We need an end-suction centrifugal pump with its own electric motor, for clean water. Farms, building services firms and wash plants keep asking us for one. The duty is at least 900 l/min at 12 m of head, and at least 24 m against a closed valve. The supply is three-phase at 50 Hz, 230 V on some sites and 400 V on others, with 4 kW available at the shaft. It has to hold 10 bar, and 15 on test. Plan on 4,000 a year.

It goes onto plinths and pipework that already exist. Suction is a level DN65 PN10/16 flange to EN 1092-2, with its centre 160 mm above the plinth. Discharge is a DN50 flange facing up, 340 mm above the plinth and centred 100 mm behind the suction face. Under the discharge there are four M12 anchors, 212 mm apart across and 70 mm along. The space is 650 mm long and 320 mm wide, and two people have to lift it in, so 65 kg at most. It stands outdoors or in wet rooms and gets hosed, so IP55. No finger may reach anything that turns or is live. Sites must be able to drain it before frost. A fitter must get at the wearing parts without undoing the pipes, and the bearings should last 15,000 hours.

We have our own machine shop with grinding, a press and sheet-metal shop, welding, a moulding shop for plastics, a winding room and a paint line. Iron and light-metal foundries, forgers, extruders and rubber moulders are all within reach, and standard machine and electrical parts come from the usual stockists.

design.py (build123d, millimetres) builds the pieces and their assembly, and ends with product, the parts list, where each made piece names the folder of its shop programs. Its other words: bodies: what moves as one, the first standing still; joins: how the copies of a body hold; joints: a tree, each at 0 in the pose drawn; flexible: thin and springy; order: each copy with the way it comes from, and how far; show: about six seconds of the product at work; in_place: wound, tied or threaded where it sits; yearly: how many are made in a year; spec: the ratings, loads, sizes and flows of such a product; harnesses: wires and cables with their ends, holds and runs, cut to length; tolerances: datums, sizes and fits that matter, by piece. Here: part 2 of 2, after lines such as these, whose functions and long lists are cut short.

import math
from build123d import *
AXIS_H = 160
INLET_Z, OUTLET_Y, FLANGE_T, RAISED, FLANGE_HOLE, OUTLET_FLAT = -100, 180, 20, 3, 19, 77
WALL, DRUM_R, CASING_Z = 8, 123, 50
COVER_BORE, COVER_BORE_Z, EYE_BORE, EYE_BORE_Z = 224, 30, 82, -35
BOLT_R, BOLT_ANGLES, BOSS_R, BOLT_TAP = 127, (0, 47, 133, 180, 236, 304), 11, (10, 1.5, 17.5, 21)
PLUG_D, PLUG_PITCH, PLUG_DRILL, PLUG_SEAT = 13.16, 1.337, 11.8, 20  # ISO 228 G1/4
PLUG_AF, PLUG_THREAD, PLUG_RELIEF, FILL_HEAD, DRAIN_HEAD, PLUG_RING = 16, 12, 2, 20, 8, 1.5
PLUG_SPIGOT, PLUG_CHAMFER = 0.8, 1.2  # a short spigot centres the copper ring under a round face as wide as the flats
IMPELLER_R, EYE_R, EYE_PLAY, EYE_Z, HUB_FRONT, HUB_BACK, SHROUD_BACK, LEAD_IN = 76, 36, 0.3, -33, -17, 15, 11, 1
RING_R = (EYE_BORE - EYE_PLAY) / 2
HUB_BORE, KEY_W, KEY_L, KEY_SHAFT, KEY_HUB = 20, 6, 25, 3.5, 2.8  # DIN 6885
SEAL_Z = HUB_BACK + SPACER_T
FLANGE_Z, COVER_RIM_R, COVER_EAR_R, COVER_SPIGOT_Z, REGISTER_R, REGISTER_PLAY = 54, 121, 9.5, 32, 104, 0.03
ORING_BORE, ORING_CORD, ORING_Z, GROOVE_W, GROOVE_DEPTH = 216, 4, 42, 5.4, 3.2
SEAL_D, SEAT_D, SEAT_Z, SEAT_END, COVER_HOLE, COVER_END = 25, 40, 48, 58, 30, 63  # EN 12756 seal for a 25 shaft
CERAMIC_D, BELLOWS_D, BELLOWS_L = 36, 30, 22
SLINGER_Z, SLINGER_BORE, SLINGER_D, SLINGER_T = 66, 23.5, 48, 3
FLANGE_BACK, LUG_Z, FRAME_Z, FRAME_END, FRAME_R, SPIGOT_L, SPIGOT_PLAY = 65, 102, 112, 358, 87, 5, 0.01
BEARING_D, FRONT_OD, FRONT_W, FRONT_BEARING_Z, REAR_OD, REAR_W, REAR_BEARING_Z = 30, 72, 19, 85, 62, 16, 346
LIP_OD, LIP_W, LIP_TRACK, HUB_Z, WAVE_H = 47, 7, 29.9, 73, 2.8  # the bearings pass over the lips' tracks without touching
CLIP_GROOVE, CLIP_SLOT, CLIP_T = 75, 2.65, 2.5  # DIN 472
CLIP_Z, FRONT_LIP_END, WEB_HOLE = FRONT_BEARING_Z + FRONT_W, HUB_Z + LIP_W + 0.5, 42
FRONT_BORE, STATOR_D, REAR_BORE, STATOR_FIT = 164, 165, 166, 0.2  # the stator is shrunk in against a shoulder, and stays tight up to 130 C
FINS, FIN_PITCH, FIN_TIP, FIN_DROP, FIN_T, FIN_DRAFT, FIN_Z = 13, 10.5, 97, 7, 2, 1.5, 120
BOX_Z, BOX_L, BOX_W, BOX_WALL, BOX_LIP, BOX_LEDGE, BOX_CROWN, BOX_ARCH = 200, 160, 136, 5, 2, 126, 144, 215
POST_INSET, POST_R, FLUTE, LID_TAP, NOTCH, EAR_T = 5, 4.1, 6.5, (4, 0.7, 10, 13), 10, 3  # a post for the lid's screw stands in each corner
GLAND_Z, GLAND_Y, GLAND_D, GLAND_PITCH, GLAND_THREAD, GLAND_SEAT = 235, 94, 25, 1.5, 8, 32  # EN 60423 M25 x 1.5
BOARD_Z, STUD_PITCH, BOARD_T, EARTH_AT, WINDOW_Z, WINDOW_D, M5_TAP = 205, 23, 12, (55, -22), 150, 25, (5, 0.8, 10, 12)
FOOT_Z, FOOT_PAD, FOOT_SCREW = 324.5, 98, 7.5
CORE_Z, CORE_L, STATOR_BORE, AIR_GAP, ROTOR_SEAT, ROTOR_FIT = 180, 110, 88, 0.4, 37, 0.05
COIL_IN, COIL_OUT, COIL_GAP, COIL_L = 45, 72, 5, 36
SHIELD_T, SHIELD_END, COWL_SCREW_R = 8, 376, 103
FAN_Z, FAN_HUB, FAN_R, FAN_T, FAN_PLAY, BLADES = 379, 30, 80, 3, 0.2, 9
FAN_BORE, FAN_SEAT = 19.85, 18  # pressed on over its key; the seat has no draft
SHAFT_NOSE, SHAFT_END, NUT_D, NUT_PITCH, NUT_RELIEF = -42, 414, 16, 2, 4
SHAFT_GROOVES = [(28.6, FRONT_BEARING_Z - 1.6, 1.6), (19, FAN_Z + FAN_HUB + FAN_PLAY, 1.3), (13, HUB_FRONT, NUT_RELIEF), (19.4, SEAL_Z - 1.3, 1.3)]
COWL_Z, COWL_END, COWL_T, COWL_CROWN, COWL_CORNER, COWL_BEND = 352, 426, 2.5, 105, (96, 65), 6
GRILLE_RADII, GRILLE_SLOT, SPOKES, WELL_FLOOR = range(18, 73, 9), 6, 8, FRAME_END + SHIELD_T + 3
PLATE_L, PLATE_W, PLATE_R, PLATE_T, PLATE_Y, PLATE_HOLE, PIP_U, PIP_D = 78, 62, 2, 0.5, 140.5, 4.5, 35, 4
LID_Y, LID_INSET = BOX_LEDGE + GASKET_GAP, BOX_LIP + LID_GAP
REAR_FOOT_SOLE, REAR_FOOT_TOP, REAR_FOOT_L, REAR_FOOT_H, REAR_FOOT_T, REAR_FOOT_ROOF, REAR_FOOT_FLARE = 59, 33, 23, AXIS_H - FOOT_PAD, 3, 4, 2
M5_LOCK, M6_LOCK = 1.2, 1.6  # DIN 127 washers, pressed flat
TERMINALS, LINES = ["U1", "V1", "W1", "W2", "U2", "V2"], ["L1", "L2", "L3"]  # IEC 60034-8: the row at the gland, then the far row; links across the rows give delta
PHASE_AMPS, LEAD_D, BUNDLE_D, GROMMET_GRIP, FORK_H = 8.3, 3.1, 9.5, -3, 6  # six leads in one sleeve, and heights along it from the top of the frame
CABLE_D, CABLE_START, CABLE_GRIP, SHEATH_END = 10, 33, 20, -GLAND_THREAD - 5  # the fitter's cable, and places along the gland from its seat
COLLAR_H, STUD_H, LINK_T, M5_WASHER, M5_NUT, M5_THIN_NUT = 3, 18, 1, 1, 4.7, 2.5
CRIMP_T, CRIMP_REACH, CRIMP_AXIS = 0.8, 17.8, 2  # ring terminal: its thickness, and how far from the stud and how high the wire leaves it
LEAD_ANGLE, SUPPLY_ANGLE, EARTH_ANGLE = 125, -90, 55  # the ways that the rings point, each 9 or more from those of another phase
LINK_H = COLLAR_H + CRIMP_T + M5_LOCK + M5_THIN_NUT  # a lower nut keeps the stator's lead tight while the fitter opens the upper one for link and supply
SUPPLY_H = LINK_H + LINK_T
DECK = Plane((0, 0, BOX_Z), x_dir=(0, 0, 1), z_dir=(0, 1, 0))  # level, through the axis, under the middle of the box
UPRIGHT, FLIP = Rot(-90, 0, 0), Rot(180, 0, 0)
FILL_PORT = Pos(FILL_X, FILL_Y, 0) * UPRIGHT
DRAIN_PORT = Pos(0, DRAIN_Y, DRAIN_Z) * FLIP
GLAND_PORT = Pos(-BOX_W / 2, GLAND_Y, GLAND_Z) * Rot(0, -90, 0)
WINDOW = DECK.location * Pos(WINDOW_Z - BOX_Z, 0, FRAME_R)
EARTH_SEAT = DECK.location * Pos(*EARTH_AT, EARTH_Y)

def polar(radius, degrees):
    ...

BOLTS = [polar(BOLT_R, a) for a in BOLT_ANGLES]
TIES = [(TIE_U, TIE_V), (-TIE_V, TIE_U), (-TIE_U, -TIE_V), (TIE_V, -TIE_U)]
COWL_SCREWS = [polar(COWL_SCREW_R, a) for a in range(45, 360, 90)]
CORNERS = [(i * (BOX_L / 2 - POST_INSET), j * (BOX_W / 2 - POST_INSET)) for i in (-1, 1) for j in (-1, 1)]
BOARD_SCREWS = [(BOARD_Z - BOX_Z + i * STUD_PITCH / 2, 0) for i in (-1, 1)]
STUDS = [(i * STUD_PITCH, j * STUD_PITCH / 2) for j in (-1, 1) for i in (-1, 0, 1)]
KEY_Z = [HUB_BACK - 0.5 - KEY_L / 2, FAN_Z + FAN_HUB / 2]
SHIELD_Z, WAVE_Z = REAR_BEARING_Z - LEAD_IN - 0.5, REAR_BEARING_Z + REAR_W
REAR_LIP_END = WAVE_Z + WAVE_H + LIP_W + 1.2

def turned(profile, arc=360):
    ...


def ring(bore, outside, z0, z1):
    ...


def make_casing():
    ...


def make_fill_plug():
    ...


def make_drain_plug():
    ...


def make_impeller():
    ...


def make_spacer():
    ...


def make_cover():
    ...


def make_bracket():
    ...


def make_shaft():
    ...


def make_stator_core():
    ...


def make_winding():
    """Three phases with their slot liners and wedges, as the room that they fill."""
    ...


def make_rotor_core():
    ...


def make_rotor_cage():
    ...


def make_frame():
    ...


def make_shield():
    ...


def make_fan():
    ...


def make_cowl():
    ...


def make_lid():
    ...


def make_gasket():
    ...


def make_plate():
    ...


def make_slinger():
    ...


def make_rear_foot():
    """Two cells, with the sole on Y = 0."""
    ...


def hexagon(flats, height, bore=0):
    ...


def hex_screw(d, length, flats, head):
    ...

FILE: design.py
def socket_screw(d, length, head_d, head, key, crown):
    with BuildPart() as screw:
        add(turned([(0, -length), (d / 2, -length), (d / 2, 0), (head_d / 2, 0), (head_d / 2, head, crown), (0, head)]))
        with BuildSketch(Plane.XY.offset(head)):
            RegularPolygon(key / 2, 6, major_radius=False)
        extrude(amount=-0.55 * head, mode=Mode.SUBTRACT)
    return screw.part


def make_lock_nut():
    with BuildPart() as nut:
        add([hexagon(24, 14.8, 16), turned([(8, 14.8), (11.3, 14.8), (11.3, 19.6, 1.7), (8, 19.6)])])
    return nut.part


def make_key():
    with BuildPart() as key:
        with BuildSketch():
            SlotOverall(KEY_L, KEY_W)
        extrude(amount=KEY_W)
    return key.part


def lock_washer(bore, outside, thick):
    with BuildPart() as washer:
        add(ring(bore, outside, 0, thick))
        with Locations(Pos(outside / 2, 0, thick / 2) * Rot(30, 0, 0)):
            Box(outside, 0.35, 4 * thick, mode=Mode.SUBTRACT)
    return washer.part


def bearing(outside, width):
    """Its inner ring with the balls, and its outer ring with the two seals."""
    bore, out, corner = BEARING_D / 2, outside / 2, 1
    low, high, seal, balls = 0.7 * bore + 0.3 * out, 0.3 * bore + 0.7 * out, 0.03 * width, 0.15 * width
    inner = [(bore + corner, 0), (low, 0), (low, balls + 0.3), (high - 0.05, balls + 0.3)], (bore, corner)
    outer = [(out - corner, 0), (high, 0), (high, seal), (low + 0.05, seal), (low + 0.05, balls), (high, balls)], (out, corner)
    return [turned([seat, *half, *[(r, width - z) for r, z in reversed([seat, *half])]]) for half, seat in (inner, outer)]


def make_bore_circlip():
    outer, width, lug, gap, hole = CLIP_GROOVE / 2, 6.4, 7.8, 9.6, 3
    across, reach = gap / 2 + hole, outer - lug + hole
    with BuildPart() as clip:
        with BuildSketch():
            Circle(outer)
            with Locations((0, -0.2 * width)):
                Circle(outer - 0.8 * width, mode=Mode.SUBTRACT)
            with Locations((0, -outer)):
                Rectangle(gap + 4 * hole, 2 * lug)
                Rectangle(gap, 3 * lug, mode=Mode.SUBTRACT)
            Circle(outer, mode=Mode.INTERSECT)
            with Locations((-across, -reach), (across, -reach)):  # for the pliers
                Circle(hole / 2, mode=Mode.SUBTRACT)
        extrude(amount=CLIP_T)
    return clip.part


def shaft_circlip(groove, thick, width, lug, gap):
    inner, across = groove / 2, gap / 2 + 2
    with BuildPart() as clip:
        with BuildSketch() as flat:
            with Locations((0, 0.2 * width)):
                Circle(inner + 0.8 * width)
            with Locations((-across, -0.6 * inner), (across, -0.6 * inner)):
                Rectangle(4, inner + lug, align=(Align.CENTER, Align.MAX))
            Circle(inner + lug, mode=Mode.INTERSECT)
            Circle(inner, mode=Mode.SUBTRACT)
            Rectangle(gap, inner + 2 * lug, align=(Align.CENTER, Align.MAX), mode=Mode.SUBTRACT)
            fillet(flat.vertices(), 0.15 * width)
            with Locations([(i * across, -math.sqrt((inner + lug - 2) ** 2 - across ** 2)) for i in (-1, 1)]):  # for the pliers
                Circle(1, mode=Mode.SUBTRACT)
        extrude(amount=thick)
    return clip.part


def make_wave_washer():
    """At its working height; it stands 5.5 high when free."""
    thick, rise = 0.7, (WAVE_H - 0.7) / 2
    waves = [Edge.make_spline([(*polar(r, a), rise + rise * math.cos(math.radians(3 * a))) for a in range(0, 360, 10)], periodic=True) for r in (52.3 / 2, 61.6 / 2)]
    with BuildPart() as washer:
        extrude(Face.make_surface_from_curves(*waves), amount=thick, dir=(0, 0, 1))
    return washer.part


def make_lip_seal():
    """With its back and dust lip on z = 0."""
    r, out = LIP_TRACK / 2, LIP_OD / 2
    return turned([(r + 1.5, 0), (out - 0.6, 0), (out, 0.7), (out, LIP_W - 0.7), (out - 0.6, LIP_W), (out - 2.3, LIP_W), (out - 2.3, 2), (r + 2.5, 2), (r + 2.5, 6.6), (r + 1.6, 6.6),
                   (r, 5), (r + 1.5, 2), (r + 1.5, 1.3), (r, 0.7), (r, 0.3)])


def make_seal_cup():
    r, out = SEAL_D / 2 + 4, SEAT_D / 2 + 0.4
    return turned([(r, SEAT_END), (out - 0.8, SEAT_END), (out, SEAT_END - 1), (out, SEAT_Z + 2), (CERAMIC_D / 2, SEAT_Z + 2), (CERAMIC_D / 2, SEAT_END - 2), (r, SEAT_END - 2)])


def make_seal_head():
    # Coil spring, holder and the carbon face at its far end are drawn as one
    r, length = SEAL_D / 2, SEAT_Z - SEAL_Z
    coils = [p for z in (4, 9, 14) for p in ((17, z), (19, z + 1.5), (19, z + 3), (17, z + 4.5))]
    return turned([(BELLOWS_D / 2, 0), (19.5, 0), (19.5, 3), (17, 3), *coils, (17, 20), (19.5, 20), (19.5, length - 3), (16.5, length - 3), (16.5, length), (r + 1, length), (r + 1, BELLOWS_L), (BELLOWS_D / 2, BELLOWS_L)])


def make_terminal_board():
    with BuildPart() as board:
        with BuildSketch():
            RectangleRounded(3 * STUD_PITCH, 2 * STUD_PITCH, 4)
        extrude(amount=BOARD_T)
        with GridLocations(STUD_PITCH, 0, 2, 1):
            add([ring(0, 5.5, 0, 4), ring(0, 9.5, 4, BOARD_T)], mode=Mode.SUBTRACT)
        with Locations(STUDS):
            add(ring(0, 5, BOARD_T - 6, BOARD_T), mode=Mode.SUBTRACT)
    return board.part


def make_stud():
    return turned([(0, -6), (2.5, -6), (2.5, 0), (4.5, 0), (4.5, COLLAR_H), (2.5, COLLAR_H), (2.5, STUD_H), (0, STUD_H)])


def make_link():
    with BuildPart() as link:
        with BuildSketch():
            SlotCenterToCenter(STUD_PITCH, 10, rotation=90)
            with GridLocations(0, STUD_PITCH, 1, 2):
                Circle(2.7, mode=Mode.SUBTRACT)
        extrude(amount=LINK_T)
    return link.part


def make_ring_terminal():
    with BuildPart() as terminal:
        with BuildSketch():
            Circle(4.75)
            Rectangle(8, 3.4, align=(Align.MIN, Align.CENTER))
            Circle(2.65, mode=Mode.SUBTRACT)
        extrude(amount=CRIMP_T)
        with BuildSketch(Plane.YZ.offset(CRIMP_REACH)):
            with Locations((0, CRIMP_AXIS)):
                Circle(2.45)
        extrude(amount=-10.8)
    return terminal.part


def make_grommet():
    """For a thick wall: a flange outside and a barb inside. It grips the sleeved leads, and keeps dropped nuts out of the motor."""
    r, bore, wall = WINDOW_D / 2, BUNDLE_D / 2, 5.5
    return turned([(bore, 2, 1), (r + 3, 2, 0.8), (r + 3, 0), (r, 0), (r, -wall), (r + 1, -wall), (r - 0.5, -wall - 3), (bore, -wall - 3, 1)])


def make_gland():
    with BuildPart() as gland:
        add(turned([(0, -GLAND_THREAD), (GLAND_D / 2, -GLAND_THREAD), (GLAND_D / 2, 0), (15, 0), (15, 1), (13, 1), (13, 10), (14.2, 10), (14.2, 36, 7), (0, 36)]))
        add([hexagon(30, 5).moved(Pos(0, 0, 1)), hexagon(28.6, 16).moved(Pos(0, 0, 9))])
        add(ring(0, CABLE_D, -GLAND_THREAD, 36), mode=Mode.SUBTRACT)
    return gland.part


ON_AXIS = Plane((0, 0, AXIS_H), x_dir=(0, 1, 0), z_dir=(1, 0, 0)).location
ON_DECK = ON_AXIS * DECK.location
BOARD_TOP = ON_DECK * Pos(BOARD_Z - BOX_Z, 0, FIN_TIP + BOARD_T)
EARTH_POST = ON_AXIS * EARTH_SEAT
LEAD_RINGS = [BOARD_TOP * Pos(x, y, COLLAR_H) * Rot(0, 0, math.copysign(LEAD_ANGLE, y)) for x, y in STUDS]
SUPPLY_RINGS = [BOARD_TOP * Pos(*xy, SUPPLY_H) * Rot(0, 0, SUPPLY_ANGLE) for xy in STUDS[:3]] + [EARTH_POST * Pos(0, 0, M5_WASHER) * Rot(0, 0, EARTH_ANGLE)]


def at(z, x=0, y=0):
    return ON_AXIS * Pos(x, y, z)


if __name__ == "__main__":
    m10, m6, m4 = hex_screw(10, 30, 16, 6.4), hex_screw(6, 25, 10, 4), socket_screw(4, 12, 7.6, 2.2, 2.5, 2)
    m5, short_m5 = socket_screw(5, 12, 8.5, 5, 4, 0.4), socket_screw(5, 10, 8.5, 5, 4, 0.4)
    (front_inner, front_outer), (rear_inner, rear_outer) = bearing(FRONT_OD, FRONT_W), bearing(REAR_OD, REAR_W)
    wave5, lock5, lock6 = ring(5.3, 10, 0, 0.5), lock_washer(5.1, 9.2, M5_LOCK), lock_washer(6.1, 11.8, M6_LOCK)
    tie_seats = [at(LUG_Z, *xy) * FLIP for xy in TIES] + [at(FRAME_END + SHIELD_T, *xy) for xy in TIES]
    foot_seats = [at(FOOT_Z, i * FOOT_SCREW, -FOOT_PAD - REAR_FOOT_ROOF) * Rot(90, 0, 0) for i in (-1, 1)]
    lip, key, copper, stud, link, lug, nut = make_lip_seal(), make_key(), ring(13.2, PLUG_AF, 0, PLUG_RING), make_stud(), make_link(), make_ring_terminal(), hexagon(8, M5_NUT, 5)
    washer5, thin_nut = ring(5.3, 10, 0, M5_WASHER), hexagon(8, M5_THIN_NUT, 5)
    top_seats = [BOARD_TOP * Pos(x, y, SUPPLY_H + CRIMP_T * (y < 0)) for x, y in STUDS]
    assembly = Compound(children=[
        ON_AXIS * make_casing(),  # Casing-1
        ON_AXIS * FILL_PORT * Pos(0, 0, PLUG_RING) * make_fill_plug(),  # Fill plug-1
        ON_AXIS * DRAIN_PORT * Pos(0, 0, PLUG_RING) * Rot(0, 0, 90) * make_drain_plug(),  # Drain plug-1
        *[ON_AXIS * port * copper for port in (FILL_PORT, DRAIN_PORT)],  # Plug ring
        ON_AXIS * make_impeller(),  # Impeller-1
        at(HUB_BACK) * make_spacer(),  # Impeller spacer-1
        at(HUB_FRONT) * FLIP * ring(17, 30, 0, 3),  # Impeller washer-1
        at(HUB_FRONT - 3) * FLIP * make_lock_nut(),  # Impeller nut-1
        *[at(z, HUB_BORE / 2 - KEY_SHAFT) * Rot(0, 90, 0) * key for z in KEY_Z],  # Key
        ON_AXIS * make_cover(),  # Casing cover-1
        at(ORING_Z) * Torus((ORING_BORE + ORING_CORD) / 2, ORING_CORD / 2),  # O-ring-1
        ON_AXIS * make_seal_cup(),  # Seal cup-1
        ON_AXIS * ring(SEAL_D + 2, CERAMIC_D, SEAT_Z, SEAT_END - 2),  # Seal seat-1
        at(SEAL_Z) * ring(SEAL_D - 1.1, BELLOWS_D, 0, BELLOWS_L),  # Seal bellows-1
        at(SEAL_Z) * make_seal_head(),  # Seal head-1
        at(SLINGER_Z) * make_slinger(),  # Slinger-1
        ON_AXIS * make_bracket(),  # Bracket-1
        *[at(FLANGE_BACK, *xy) * m10 for xy in BOLTS],  # Casing screw
        ON_AXIS * make_shaft(),  # Shaft-1
        ON_AXIS * make_rotor_core(),  # Rotor core-1
        ON_AXIS * make_rotor_cage(),  # Rotor cage-1
        at(FRONT_BEARING_Z) * front_inner,  # Front bearing inner ring-1
        at(FRONT_BEARING_Z) * front_outer,  # Front bearing outer ring-1
        at(REAR_BEARING_Z) * rear_inner,  # Rear bearing inner ring-1
        at(REAR_BEARING_Z) * rear_outer,  # Rear bearing outer ring-1
        at(CLIP_Z) * make_bore_circlip(),  # Bore circlip-1
        at(FRONT_BEARING_Z - 1.5) * shaft_circlip(SHAFT_GROOVES[0][0], 1.5, 3.5, 5, 4.2),  # Shaft circlip-1
        at(WAVE_Z) * make_wave_washer(),  # Wave washer-1
        *[at(z) * FLIP * lip for z in (FRONT_LIP_END, REAR_LIP_END)],  # Lip seal
        ON_AXIS * make_frame(),  # Motor frame-1
        ON_AXIS * make_stator_core(),  # Stator core-1
        ON_AXIS * make_winding(),  # Winding-1
        ON_AXIS * WINDOW * make_grommet(),  # Lead grommet-1
        ON_AXIS * make_shield(),  # Rear shield-1
        *[seat * lock6 for seat in tie_seats],  # Motor washer
        *[seat * Pos(0, 0, M6_LOCK) * m6 for seat in tie_seats],  # Motor screw
        ON_AXIS * make_fan(),  # Fan-1
        at(SHAFT_GROOVES[1][1]) * shaft_circlip(SHAFT_GROOVES[1][0], 1.2, 2.6, 4, 3.6),  # Fan circlip-1
        ON_AXIS * make_cowl(),  # Fan cowl-1
        *[at(WELL_FLOOR, *xy) * wave5 for xy in COWL_SCREWS],  # Cowl washer
        *[at(WELL_FLOOR + 0.5, *xy) * short_m5 for xy in COWL_SCREWS],  # Cowl screw
        at(FOOT_Z, 0, -AXIS_H) * make_rear_foot(),  # Rear foot-1
        *[seat * wave5 for seat in foot_seats],  # Foot washer
        *[seat * Pos(0, 0, 0.5) * m5 for seat in foot_seats],  # Foot screw
        BOARD_TOP * Pos(0, 0, -BOARD_T) * make_terminal_board(),  # Terminal board-1
        *[BOARD_TOP * Pos(*xy) * stud for xy in STUDS],  # Terminal stud
        *[place * lug for place in LEAD_RINGS],  # Ring terminal
        *[BOARD_TOP * Pos(*xy, COLLAR_H + CRIMP_T) * lock5 for xy in STUDS],  # Lead washer
        *[BOARD_TOP * Pos(*xy, LINK_H - M5_THIN_NUT) * thin_nut for xy in STUDS],  # Lead nut
        *[BOARD_TOP * Pos(x, 0, LINK_H) * link for x, _ in STUDS[:3]],  # Terminal link
        *[place * lug for place in SUPPLY_RINGS],  # Supply terminal
        *[seat * lock5 for seat in top_seats],  # Terminal washer
        *[seat * Pos(0, 0, M5_LOCK) * nut for seat in top_seats],  # Terminal nut
        *[ON_DECK * Pos(*xy, FIN_TIP + 4) * lock5 for xy in BOARD_SCREWS],  # Board washer
        *[ON_DECK * Pos(*xy, FIN_TIP + 4 + M5_LOCK) * m5 for xy in BOARD_SCREWS],  # Board screw
        *[EARTH_POST * Pos(0, 0, z) * washer5 for z in (0, M5_WASHER + CRIMP_T)],  # Earth washer
        EARTH_POST * Pos(0, 0, 2 * M5_WASHER + CRIMP_T) * lock5,  # Earth lock washer-1
        EARTH_POST * Pos(0, 0, 2 * M5_WASHER + CRIMP_T + M5_LOCK) * m5,  # Earth screw-1
        ON_AXIS * GLAND_PORT * Rot(0, 0, 30) * make_gland(),  # Cable gland-1
        ON_DECK * Pos(0, 0, BOX_LEDGE) * make_gasket(),  # Lid gasket-1
        ON_DECK * make_lid(),  # Box lid-1
        *[ON_DECK * Pos(*xy, LID_Y + EAR_T) * m4 for xy in CORNERS],  # Lid screw
        ON_DECK * Pos(0, 0, PLATE_Y) * make_plate(),  # Rating plate-1
    ])


def copies(name, count, first=1):
    return [f"{name}-{k}" for k in range(first, first + count)]


def put(names, way, travel):
    return {"put": names, "from": way, "travel": travel}


def spot(place, x=0, y=0, z=0):
    """A point of a placed piece, in the product's frame."""
    return [round(v, 2) for v in (place * Pos(x, y, z)).position]


def ring_end(stud, terminal, place):
    """A wire's end in a ring terminal, which is crimped on after the wire has been threaded."""
    out = [round(v, 3) for v in place.x_axis.direction]
    return {"on": stud, "drawn": terminal, "by": "ring M5", "at": spot(place, CRIMP_REACH, 0, CRIMP_AXIS), "out": out, "fitted_in_place": True, "after": terminal}


def stator_leads():
    """Class H leads, brazed to the six coil ends and laced into the coil head under the window, in a glass-silicone sleeve through the grommet."""
    window, head, colours = ON_AXIS * WINDOW, COIL_OUT - FRAME_R, {"U": "red", "V": "white", "W": "black"}
    ends = {"coil": {"on": "Winding-1", "by": "lead", "at": spot(window, z=head), "out": ABOVE,
                     "pins": {name: spot(window, -x / STUD_PITCH * LEAD_D, y / STUD_PITCH * LEAD_D, head) for name, (x, y) in zip(TERMINALS, STUDS)}},
            **dict(zip(TERMINALS, map(ring_end, copies("Terminal stud", 6), copies("Ring terminal", 6), LEAD_RINGS)))}
    holds = {"grommet": {"by": "Lead grommet-1", "at": spot(window, z=GROMMET_GRIP), "along": ABOVE}, "fork": {"at": spot(window, z=FORK_H), "along": ABOVE}}
    runs = [{"via": ["coil", GROMMET_GRIP - head, "grommet", FORK_H - GROMMET_GRIP, "fork"], "cover": "grey sleeve"}]
    for fan, side, (first, second, third) in (("starts", -1, TERMINALS[:3]), ("finishes", 1, TERMINALS[3:])):  # three go round each side of the board, under the supply's cores
        holds[fan] = {"at": spot(window, -4, side * 22, 21), "along": [0, side, 0]}
        runs += [{"via": ["fork", 29, fan], "cover": "ties"},
                 [fan, 42, spot(BOARD_TOP, -48, side * 36, 4), first],
                 [fan, 72, spot(BOARD_TOP, -48, side * 43, 1), spot(BOARD_TOP, -26, side * 42, 2), second],
                 [fan, 102, spot(BOARD_TOP, -52, side * 44, -9), spot(BOARD_TOP, -8, side * 45, -4), third]]
    return {"name": "Stator leads", "after": "Lead grommet-1", "ends": ends, "holds": holds, "runs": runs,
            "wires": [[f"{name}>{line}", f"coil.{name}", f"{name}.1", f"1.5 mm2 silicone {colours[name[0]]}", PHASE_AMPS] for name, line in zip(TERMINALS, 2 * LINES)]}


def supply_cable():
    """The fitter's lead from the contactor, drawn from the gland's mouth inward. Its earth core has the most slack, and so lets go last."""
    gland, line, inward = ON_AXIS * GLAND_PORT, round(PHASE_AMPS * math.sqrt(3), 1), [0, 1, 0]
    cores = {net: (colour, line) for net, colour in zip(LINES, ("brown", "black", "grey"))} | {"PE": ("green-yellow", 0)}
    ends = {"site": {"by": "open", "at": spot(gland, z=CABLE_START), "out": inward}, "sheath": {"by": "strip", "at": spot(gland, z=SHEATH_END), "along": inward},
            **dict(zip(cores, map(ring_end, [*copies("Terminal stud", 3), "Earth screw-1"], copies("Supply terminal", 4), SUPPLY_RINGS)))}
    ends["PE"]["after"] = "@earth"
    holds = {"gland": {"by": "Cable gland-1", "at": spot(gland, z=CABLE_GRIP), "along": inward}}
    runs = [["site", CABLE_START - CABLE_GRIP, "gland", CABLE_GRIP - SHEATH_END, "sheath"],
            ["sheath", 90, spot(BOARD_TOP, 20, -44, -2), spot(BOARD_TOP, 5, -52, 10), spot(BOARD_TOP, -16, -48, 13), "L1"],
            ["sheath", 70, spot(BOARD_TOP, 28, -43, 0), spot(BOARD_TOP, 18, -46, 13), spot(BOARD_TOP, 4, -42, 14), "L2"],
            ["sheath", 62, spot(BOARD_TOP, 39, -43, -6), spot(BOARD_TOP, 37, -45, 10), "L3"],
            ["sheath", 110, spot(EARTH_POST, -11, -8, -2), spot(EARTH_POST, -11, 22, 0), spot(EARTH_POST, 2, 35, 3), "PE"]]
    return {"name": "Supply cable", "after": "Supply terminal-1", "ends": ends, "holds": holds, "runs": runs,
            "cables": [{"kind": "4x2.5 flex cable", "d": CABLE_D, "from": "site", "to": "sheath", "cores": [[net, net, net, *core] for net, core in cores.items()]}],
            "wires": [[net, f"sheath.{net}", f"{net}.1", f"2.5 mm2 flex {colour}", amps] for net, (colour, amps) in cores.items()]}


def fit(d, z, size, position=None):
    """The tolerance of a round face about the shaft's axis."""
    return {"at": [0, d / 2, z], "size": size, **({"position": position} if position else {})}


def located(face, *fits):
    """A piece that lies on a face (radius, z) and is centred by its first fit."""
    return {"general": "ISO 2768-mK", "datums": [[0, *face], fits[0]["at"]], "features": list(fits)}


BLUE, STAINLESS = "#46608f paint", {"material": "stainless steel 304", "finish": "stainless steel"}
FRONT, REAR, ABOVE, BELOW = [-1, 0, 0], [1, 0, 0], [0, 0, 1], [0, 0, -1]
SEAL = "mechanical seal EN 12756 25 mm, rubber bellows EPDM, carbon on ceramic, spring 80 N at 30 long, 16 bar"
FRONT_BEARING = {"bought": "deep groove ball bearing 6306 sealed, C3, greased for life, 30 x 72 x 19, 29.6 kN", "material": "bearing steel 100Cr6", "finish": "ground steel"}
REAR_BEARING = {**FRONT_BEARING, "bought": "deep groove ball bearing 6206 sealed, C3, greased for life, 30 x 62 x 16, 20.3 kN"}
BOARD = "motor terminal board, 6 studs M5 with 3 links, 690 V 25 A"
LOCK = {"material": "zinc steel", "finish": "zinc steel", "bought": "spring lock washer M5, DIN 127 B, 5.1 x 9.2 x 1.2", "grams": 0.4}
PLUG = {"material": "brass C360", "finish": "brass", "threads": [{"male": True, "d": PLUG_D, "pitch": PLUG_PITCH, "from": [0, 0, -PLUG_SPIGOT - PLUG_RELIEF], "to": [0, 0, -PLUG_THREAD]}]}

product = {
    "name": "End-suction centrifugal pump with 4 kW motor",
    "yearly": 4000,
    "pieces": {
        "Casing": {"folder": "casing", "material": "cast iron", "finish": BLUE},
        "Fill plug": {"folder": "fill_plug", **PLUG},
        "Drain plug": {"folder": "drain_plug", **PLUG},
        "Impeller": {"folder": "impeller", "material": "brass CC754S", "finish": "brass"},
        "Impeller spacer": {"folder": "spacer", "material": "stainless steel 420", "finish": "stainless steel"},
        "Casing cover": {"folder": "cover", "material": "cast iron", "finish": BLUE},
        "Slinger": {"folder": "slinger", "material": "rubber NBR", "finish": "black rubber"},
        "Bracket": {"folder": "bracket", "material": "cast iron", "finish": BLUE},
        "Shaft": {"folder": "shaft", "material": "stainless steel 420", "finish": "stainless steel", "threads": [{"male": True, "d": NUT_D, "pitch": NUT_PITCH, "from": [0, 0, HUB_FRONT], "to": [0, 0, SHAFT_NOSE]}]},
        "Rotor core": {"folder": "rotor_core", "material": "electrical steel M400-50A", "finish": "steel"},
        "Rotor cage": {"folder": "rotor_cage", "material": "aluminium A356", "finish": "aluminium"},
        "Motor frame": {"folder": "frame", "material": "aluminium A380", "finish": BLUE},
        "Stator core": {"folder": "stator_core", "material": "electrical steel M400-50A", "finish": "steel"},
        "Winding": {"folder": "winding", "material": "copper winding", "finish": "copper"},
        "Rear shield": {"folder": "shield", "material": "aluminium A380", "finish": BLUE},
        "Fan": {"folder": "fan", "material": "PP-GF30", "finish": "black plastic"},
        "Fan cowl": {"folder": "cowl", "material": "PP", "finish": "#46608f plastic"},
        "Rear foot": {"folder": "rear_foot", "material": "PA6-GF30", "finish": "#46608f plastic"},
        "Lid gasket": {"folder": "gasket", "material": "foam", "finish": "black rubber"},  # closed-cell EPDM, self-adhesive on the lid's side
        "Box lid": {"folder": "lid", "material": "aluminium A380", "finish": BLUE},
        "Rating plate": {"folder": "plate", "material": "aluminium 5052-H32", "finish": "#b3a283 anodised"},
        "Plug ring": {"bought": "flat sealing ring 13.2 x 16 x 1.5, copper", "material": "copper, annealed", "finish": "copper", "grams": 0.9},
        "Impeller washer": {"bought": "ISO7089 M16", **STAINLESS},
        "Impeller nut": {"bought": "ISO7040 M16", **STAINLESS},
        "Key": {"bought": "parallel key DIN6885 A 6 x 6 x 25, stainless", "material": "stainless steel 316", "finish": "stainless steel", "grams": 6.7},
        "O-ring": {"bought": "ORING 216x4", "material": "rubber EPDM"},
        "Seal seat": {"bought": SEAL, "material": "ceramic Al2O3", "finish": "white", "grams": 25},
        "Seal cup": {"bought": SEAL, "material": "rubber EPDM", "finish": "black rubber", "grams": 3},
        "Seal bellows": {"bought": SEAL, "material": "rubber EPDM", "finish": "black rubber", "grams": 6},
        "Seal head": {"bought": SEAL, "material": "stainless steel 316", "finish": "stainless steel", "grams": 45},
        "Casing screw": {"bought": "ISO4017 M10x30", "finish": BLUE},  # this and the motor's screws are bought plated and painted in place
        "Front bearing inner ring": {**FRONT_BEARING, "grams": 168},
        "Front bearing outer ring": {**FRONT_BEARING, "grams": 182},
        "Rear bearing inner ring": {**REAR_BEARING, "grams": 96},
        "Rear bearing outer ring": {**REAR_BEARING, "grams": 104},
        "Bore circlip": {"bought": "bore circlip DIN 472 72 x 2.5, groove 75 x 2.65", "material": "spring steel", "finish": "blackened steel", "grams": 20, "flexible": True},
        "Shaft circlip": {"bought": "shaft circlip DIN 471 30 x 1.5, groove 28.6 x 1.6", "material": "spring steel", "finish": "blackened steel", "grams": 3.2, "flexible": True},
        "Fan circlip": {"bought": "shaft circlip DIN 471 20 x 1.2, groove 19 x 1.3", "material": "spring steel", "finish": "blackened steel", "grams": 1.3, "flexible": True},
        "Wave washer": {"bought": "wave spring washer for bearing 6206, 61.6 x 52.3 x 0.7, 120 N", "material": "spring steel", "finish": "bright steel", "grams": 4.6},
        "Lip seal": {"bought": "rotary shaft seal 30 x 47 x 7, type AS, nbr", "material": "rubber", "finish": "black rubber", "grams": 15.8},  # greased between the lips; the front one faces the water
        "Lead grommet": {"bought": "rubber grommet for a 25 mm hole, 25 x 9.5, 5.5 mm panel, EPDM, 120 C", "material": "rubber EPDM", "finish": "black rubber", "grams": 6, "flexible": True},
        "Motor washer": {**LOCK, "bought": "spring lock washer M6, DIN 127 B, 6.1 x 11.8 x 1.6", "finish": BLUE, "grams": 0.9},
        "Motor screw": {"bought": "ISO4017 M6x25", "finish": BLUE},
        "Cowl washer": {"bought": "DIN137 M5", **STAINLESS},
        "Cowl screw": {"bought": "ISO4762 M5x10", **STAINLESS},
        "Foot washer": {"bought": "DIN137 M5", **STAINLESS},
        "Foot screw": {"bought": "ISO4762 M5x12", **STAINLESS},
        "Board washer": LOCK,
        "Board screw": {"bought": "ISO4762 M5x12", **STAINLESS},
        "Earth screw": {"bought": "ISO4762 M5x12", **STAINLESS},
        "Earth lock washer": LOCK,
        "Earth washer": {"bought": "ISO7089 M5", **STAINLESS},
        "Lid screw": {"bought": "ISO7380 M4x12", **STAINLESS},
        "Terminal board": {"bought": BOARD, "material": "bakelite", "finish": "brown plastic", "grams": 55},
        "Terminal stud": {"bought": BOARD, "material": "brass", "finish": "brass", "grams": 5, "threads": [{"male": True, "d": 5, "pitch": 0.8, "from": [0, 0, COLLAR_H], "to": [0, 0, STUD_H]}]},
        "Terminal link": {"bought": "link for motor terminal board M5, pitch 23", "material": "brass", "finish": "brass", "grams": 2},
        "Lead washer": LOCK,
        "Lead nut": {"bought": "ISO4035 M5", "material": "brass", "finish": "brass"},
        "Terminal washer": LOCK,
        "Terminal nut": {"bought": "ISO4032 M5", "material": "brass", "finish": "brass"},
        "Ring terminal": {"bought": "uninsulated crimp lug M5, 1.5 mm2", "material": "copper, tinned", "finish": "tin", "grams": 0.9},
        "Supply terminal": {"bought": "uninsulated crimp lug M5, 2.5 mm2", "material": "copper, tinned", "finish": "tin", "grams": 0.9},  # for the fitter's cable
        "Cable gland": {"bought": "cable gland M25 x 1.5 x 8 with sealing ring and reducing insert, cable 8 to 13 mm, nylon, IP68", "material": "PA6", "finish": "#b4b2b0 plastic", "grams": 20,
                        "threads": [{"male": True, "d": GLAND_D, "pitch": GLAND_PITCH, "from": [0, 0, 0], "to": [0, 0, -GLAND_THREAD]}]},
    },
    "bodies": {"pump": ["Casing-1"],
               "rotor": ["Shaft-1", "Rotor core-1", "Rotor cage-1", "Impeller-1", "Impeller spacer-1", "Impeller washer-1", "Impeller nut-1", "Seal bellows-1", "Seal head-1", "Slinger-1", "Shaft circlip-1", "Fan-1", "Fan circlip-1",
                         *copies("Key", 2), "Front bearing inner ring-1", "Rear bearing inner ring-1"]},
    "joins": [["Rotor cage-1", "Rotor core-1", "overmould"], ["Rotor core-1", "Shaft-1", "press"],
              ["Stator core-1", "Motor frame-1", "press"], ["Winding-1", "Stator core-1", "glue"],  # the frame is shrunk on hot, and the winding wedged and varnished
              ["Lead grommet-1", "Motor frame-1", "snap"], ["Lid gasket-1", "Box lid-1", "glue"],
              ["Seal bellows-1", "Shaft-1", "press"], ["Slinger-1", "Shaft-1", "press"], ["O-ring-1", "Casing cover-1", "press"],  # these three are stretched on
              *[[name, "Shaft-1", "press"] for name in ("Front bearing inner ring-1", "Rear bearing inner ring-1", "Fan-1")],
              ["Seal cup-1", "Casing cover-1", "press"], ["Lip seal-1", "Bracket-1", "press"], ["Lip seal-2", "Rear shield-1", "press"],
              ["Bore circlip-1", "Bracket-1", "snap"], ["Shaft circlip-1", "Shaft-1", "snap"], ["Fan circlip-1", "Shaft-1", "snap"], ["Rating plate-1", "Box lid-1", "glue"]],
    "joints": [{"name": "shaft", "type": "hinge", "on": "pump", "moves": "rotor", "at": [FRONT_BEARING_Z + FRONT_W / 2, 0, AXIS_H], "axis": FRONT}],
    "harnesses": [stator_leads(), supply_cable()],
    "order": [
        {"group": "rotor", "steps": [
            {"put": ["Rotor core-1"]}, put(["Rotor cage-1"], REAR, 130),  # the cage is cast in place, not pushed in
            put(["Shaft-1"], FRONT, 280),  # into the hot core; the rotor is then ground true to its journals, and balanced
            put(["Rear bearing inner ring-1", "Rear bearing outer ring-1"], REAR, 80)]},
        {"group": "stator", "steps": [
            {"put": ["Stator core-1"]}, {"put": ["Winding-1"], "in_place": "wound"}, put(["Motor frame-1"], FRONT, 230),  # the leads lie folded in the core's bore
            put(["Lead grommet-1"], ABOVE, 70),  # slid down the leads, which have been drawn up through the window
            put(["Terminal board-1", *copies("Terminal stud", 6)], ABOVE, 60),
            *[put(copies(piece, count), ABOVE, 60) for piece, count in (("Board washer", 2), ("Board screw", 2), ("Ring terminal", 6), ("Lead washer", 6), ("Lead nut", 6))]]},
        {"group": "shield", "steps": [{"put": ["Rear shield-1"]}, put(["Lip seal-2"], FRONT, 40), put(["Wave washer-1"], FRONT, 30)]},
        {"group": "cover", "steps": [{"put": ["Casing cover-1"]}, put(["O-ring-1"], FRONT, 40)]},
        {"group": "earth", "steps": [{"put": ["Earth screw-1"]}, *[put([name], BELOW, 15) for name in ("Earth lock washer-1", "Earth washer-2", "Supply terminal-4", "Earth washer-1")]]},
        {"group": "lid", "steps": [{"put": ["Box lid-1"]}, put(["Lid gasket-1"], BELOW, 10)]},
        {"put": ["Bracket-1"]}, put(["Front bearing inner ring-1", "Front bearing outer ring-1"], REAR, 40), put(["Bore circlip-1"], REAR, 20), put(["@rotor"], REAR, 170),
        put(["Shaft circlip-1"], FRONT, 140), put(["Lip seal-1"], FRONT, 130), put(["@stator"], REAR, 310),

        *[{"put": [name], "path": [[-27, 0, 0], [0, u, v]]} for piece in ("Motor washer", "Motor screw") for name, (u, v) in zip(copies(piece, 4), TIES)],
        put(["@shield"], REAR, 80), put(copies("Motor washer", 4, 5), REAR, 25), put(copies("Motor screw", 4, 5), REAR, 30),
        put(["Key-2"], [0, 1, 0], 10), put(["Fan-1"], REAR, 40), put(["Fan circlip-1"], REAR, 10), put(["Fan cowl-1"], REAR, 80), put(copies("Cowl washer", 4), REAR, 80), put(copies("Cowl screw", 4), REAR, 80),
        put(["Rear foot-1"], BELOW, 20), *[{"put": copies(piece, 2), "path": [[0, 0, -14], [-30, 0, 0]]} for piece in ("Foot washer", "Foot screw")],
        put(["Slinger-1"], FRONT, 120), put(["@cover"], FRONT, 110),
        put(["Seal cup-1", "Seal seat-1", "Seal bellows-1", "Seal head-1"], FRONT, 110),  # cup and seat go in first, then bellows and head
        put(["Impeller spacer-1"], FRONT, 70), put(["Key-1"], [0, 1, 0], 10), put(["Impeller-1"], FRONT, 70), put(["Impeller washer-1"], FRONT, 30), put(["Impeller nut-1"], FRONT, 30),
        put(["Casing-1"], FRONT, 100), put(copies("Casing screw", 6), REAR, 40),
        put(["Plug ring-1"], ABOVE, 15), put(["Fill plug-1"], ABOVE, 15), put(["Plug ring-2"], FRONT, 15), put(["Drain plug-1"], FRONT, 15),
        put(["Cable gland-1"], [0, -1, 0], 20),
        *[put(names, ABOVE, 60) for names in (copies("Terminal link", 3), copies("Supply terminal", 3), ["@earth"], copies("Terminal washer", 6), copies("Terminal nut", 6))],
        put(["@lid"], ABOVE, 25), put(copies("Lid screw", 4), ABOVE, 25), put(["Rating plate-1"], ABOVE, 10)],
    "show": [{"move": {"shaft": 2160}, "seconds": 6, "steady": True}],
    "tolerances": {
        "Casing": located((COVER_BORE / 2 + 2, CASING_Z), fit(COVER_BORE, ORING_Z, "H7"), fit(EYE_BORE, EYE_Z + 3, "H7", 0.03)),
        "Casing cover": located((COVER_RIM_R - 2, CASING_Z), fit(COVER_BORE - REGISTER_PLAY, CASING_Z - 2, "js6"), fit(2 * REGISTER_R, FLANGE_Z - 2, "H7", 0.03), fit(SEAT_D, SEAT_END - 3, "H8", 0.1)),
        "Bracket": located((FRAME_R - 2, FRAME_Z), fit(FRONT_BORE - SPIGOT_PLAY, FRAME_Z + 2, "js6"), fit(FRONT_OD, CLIP_Z - 5, "H7", 0.02), fit(2 * REGISTER_R - REGISTER_PLAY, FLANGE_Z - 2, "js6", 0.03)),
        "Motor frame": located((FRAME_R - 2, FRAME_Z), fit(FRONT_BORE, FRAME_Z + 2, "H7"), fit(STATOR_D, CORE_Z + CORE_L / 2, "H7", 0.03), fit(REAR_BORE, FRAME_END - 2, "H7", 0.05)),
        "Rear shield": located((FRAME_R - 2, FRAME_END), fit(REAR_BORE - SPIGOT_PLAY, FRAME_END - 2, "js6"), fit(REAR_OD, WAVE_Z - 5, "H7", 0.025)),
        "Shaft": located((BEARING_D / 2 + 3, CLIP_Z), fit(BEARING_D, CLIP_Z - 5, "js5"), fit(BEARING_D, WAVE_Z - 5, "js5", 0.02), fit(ROTOR_SEAT + ROTOR_FIT, CORE_Z + CORE_L / 2, "js6", 0.02), fit(HUB_BORE, 0, "js6", 0.02)),
        "Impeller": located((HUB_BORE / 2 + 5, HUB_BACK), fit(HUB_BORE, 0, "H7"), fit(2 * RING_R, EYE_Z + 5, "h7", 0.03)),
        "Fan": located((FAN_R / 2, FAN_Z), fit(FAN_BORE, KEY_Z[1] + 3, [-0.065, 0.065]))},
    "spec": {"volts": 230, "watts": 4000, "ip": 55, "rpm": 2900,  # three phases, linked in delta (400 V in star); watts at the shaft; lead, fuses and overload relay are the fitter's
             "size": [COWL_END - INLET_Z, 2 * (BOLT_R + BOSS_R), AXIS_H + OUTLET_Y], "grams": 55700,
             "mates": [["Casing-1", "PN16 flange 65", [INLET_Z, 0, AXIS_H], FRONT], ["Casing-1", "PN16 flange 50", [0, 0, AXIS_H + OUTLET_Y], ABOVE]],
             "loads": [{"in": "Casing-1", "bar": 10}, {"joint": "shaft", "newton_metres": 13.2}],
             "flows": [{"of": "water", "bar": 10, "in": [INLET_Z + 5, 0, AXIS_H], "out": [0, 0, AXIS_H + OUTLET_Y - 5], "bore": 10}]},  # bore: the free passage between the impeller's shrouds
}
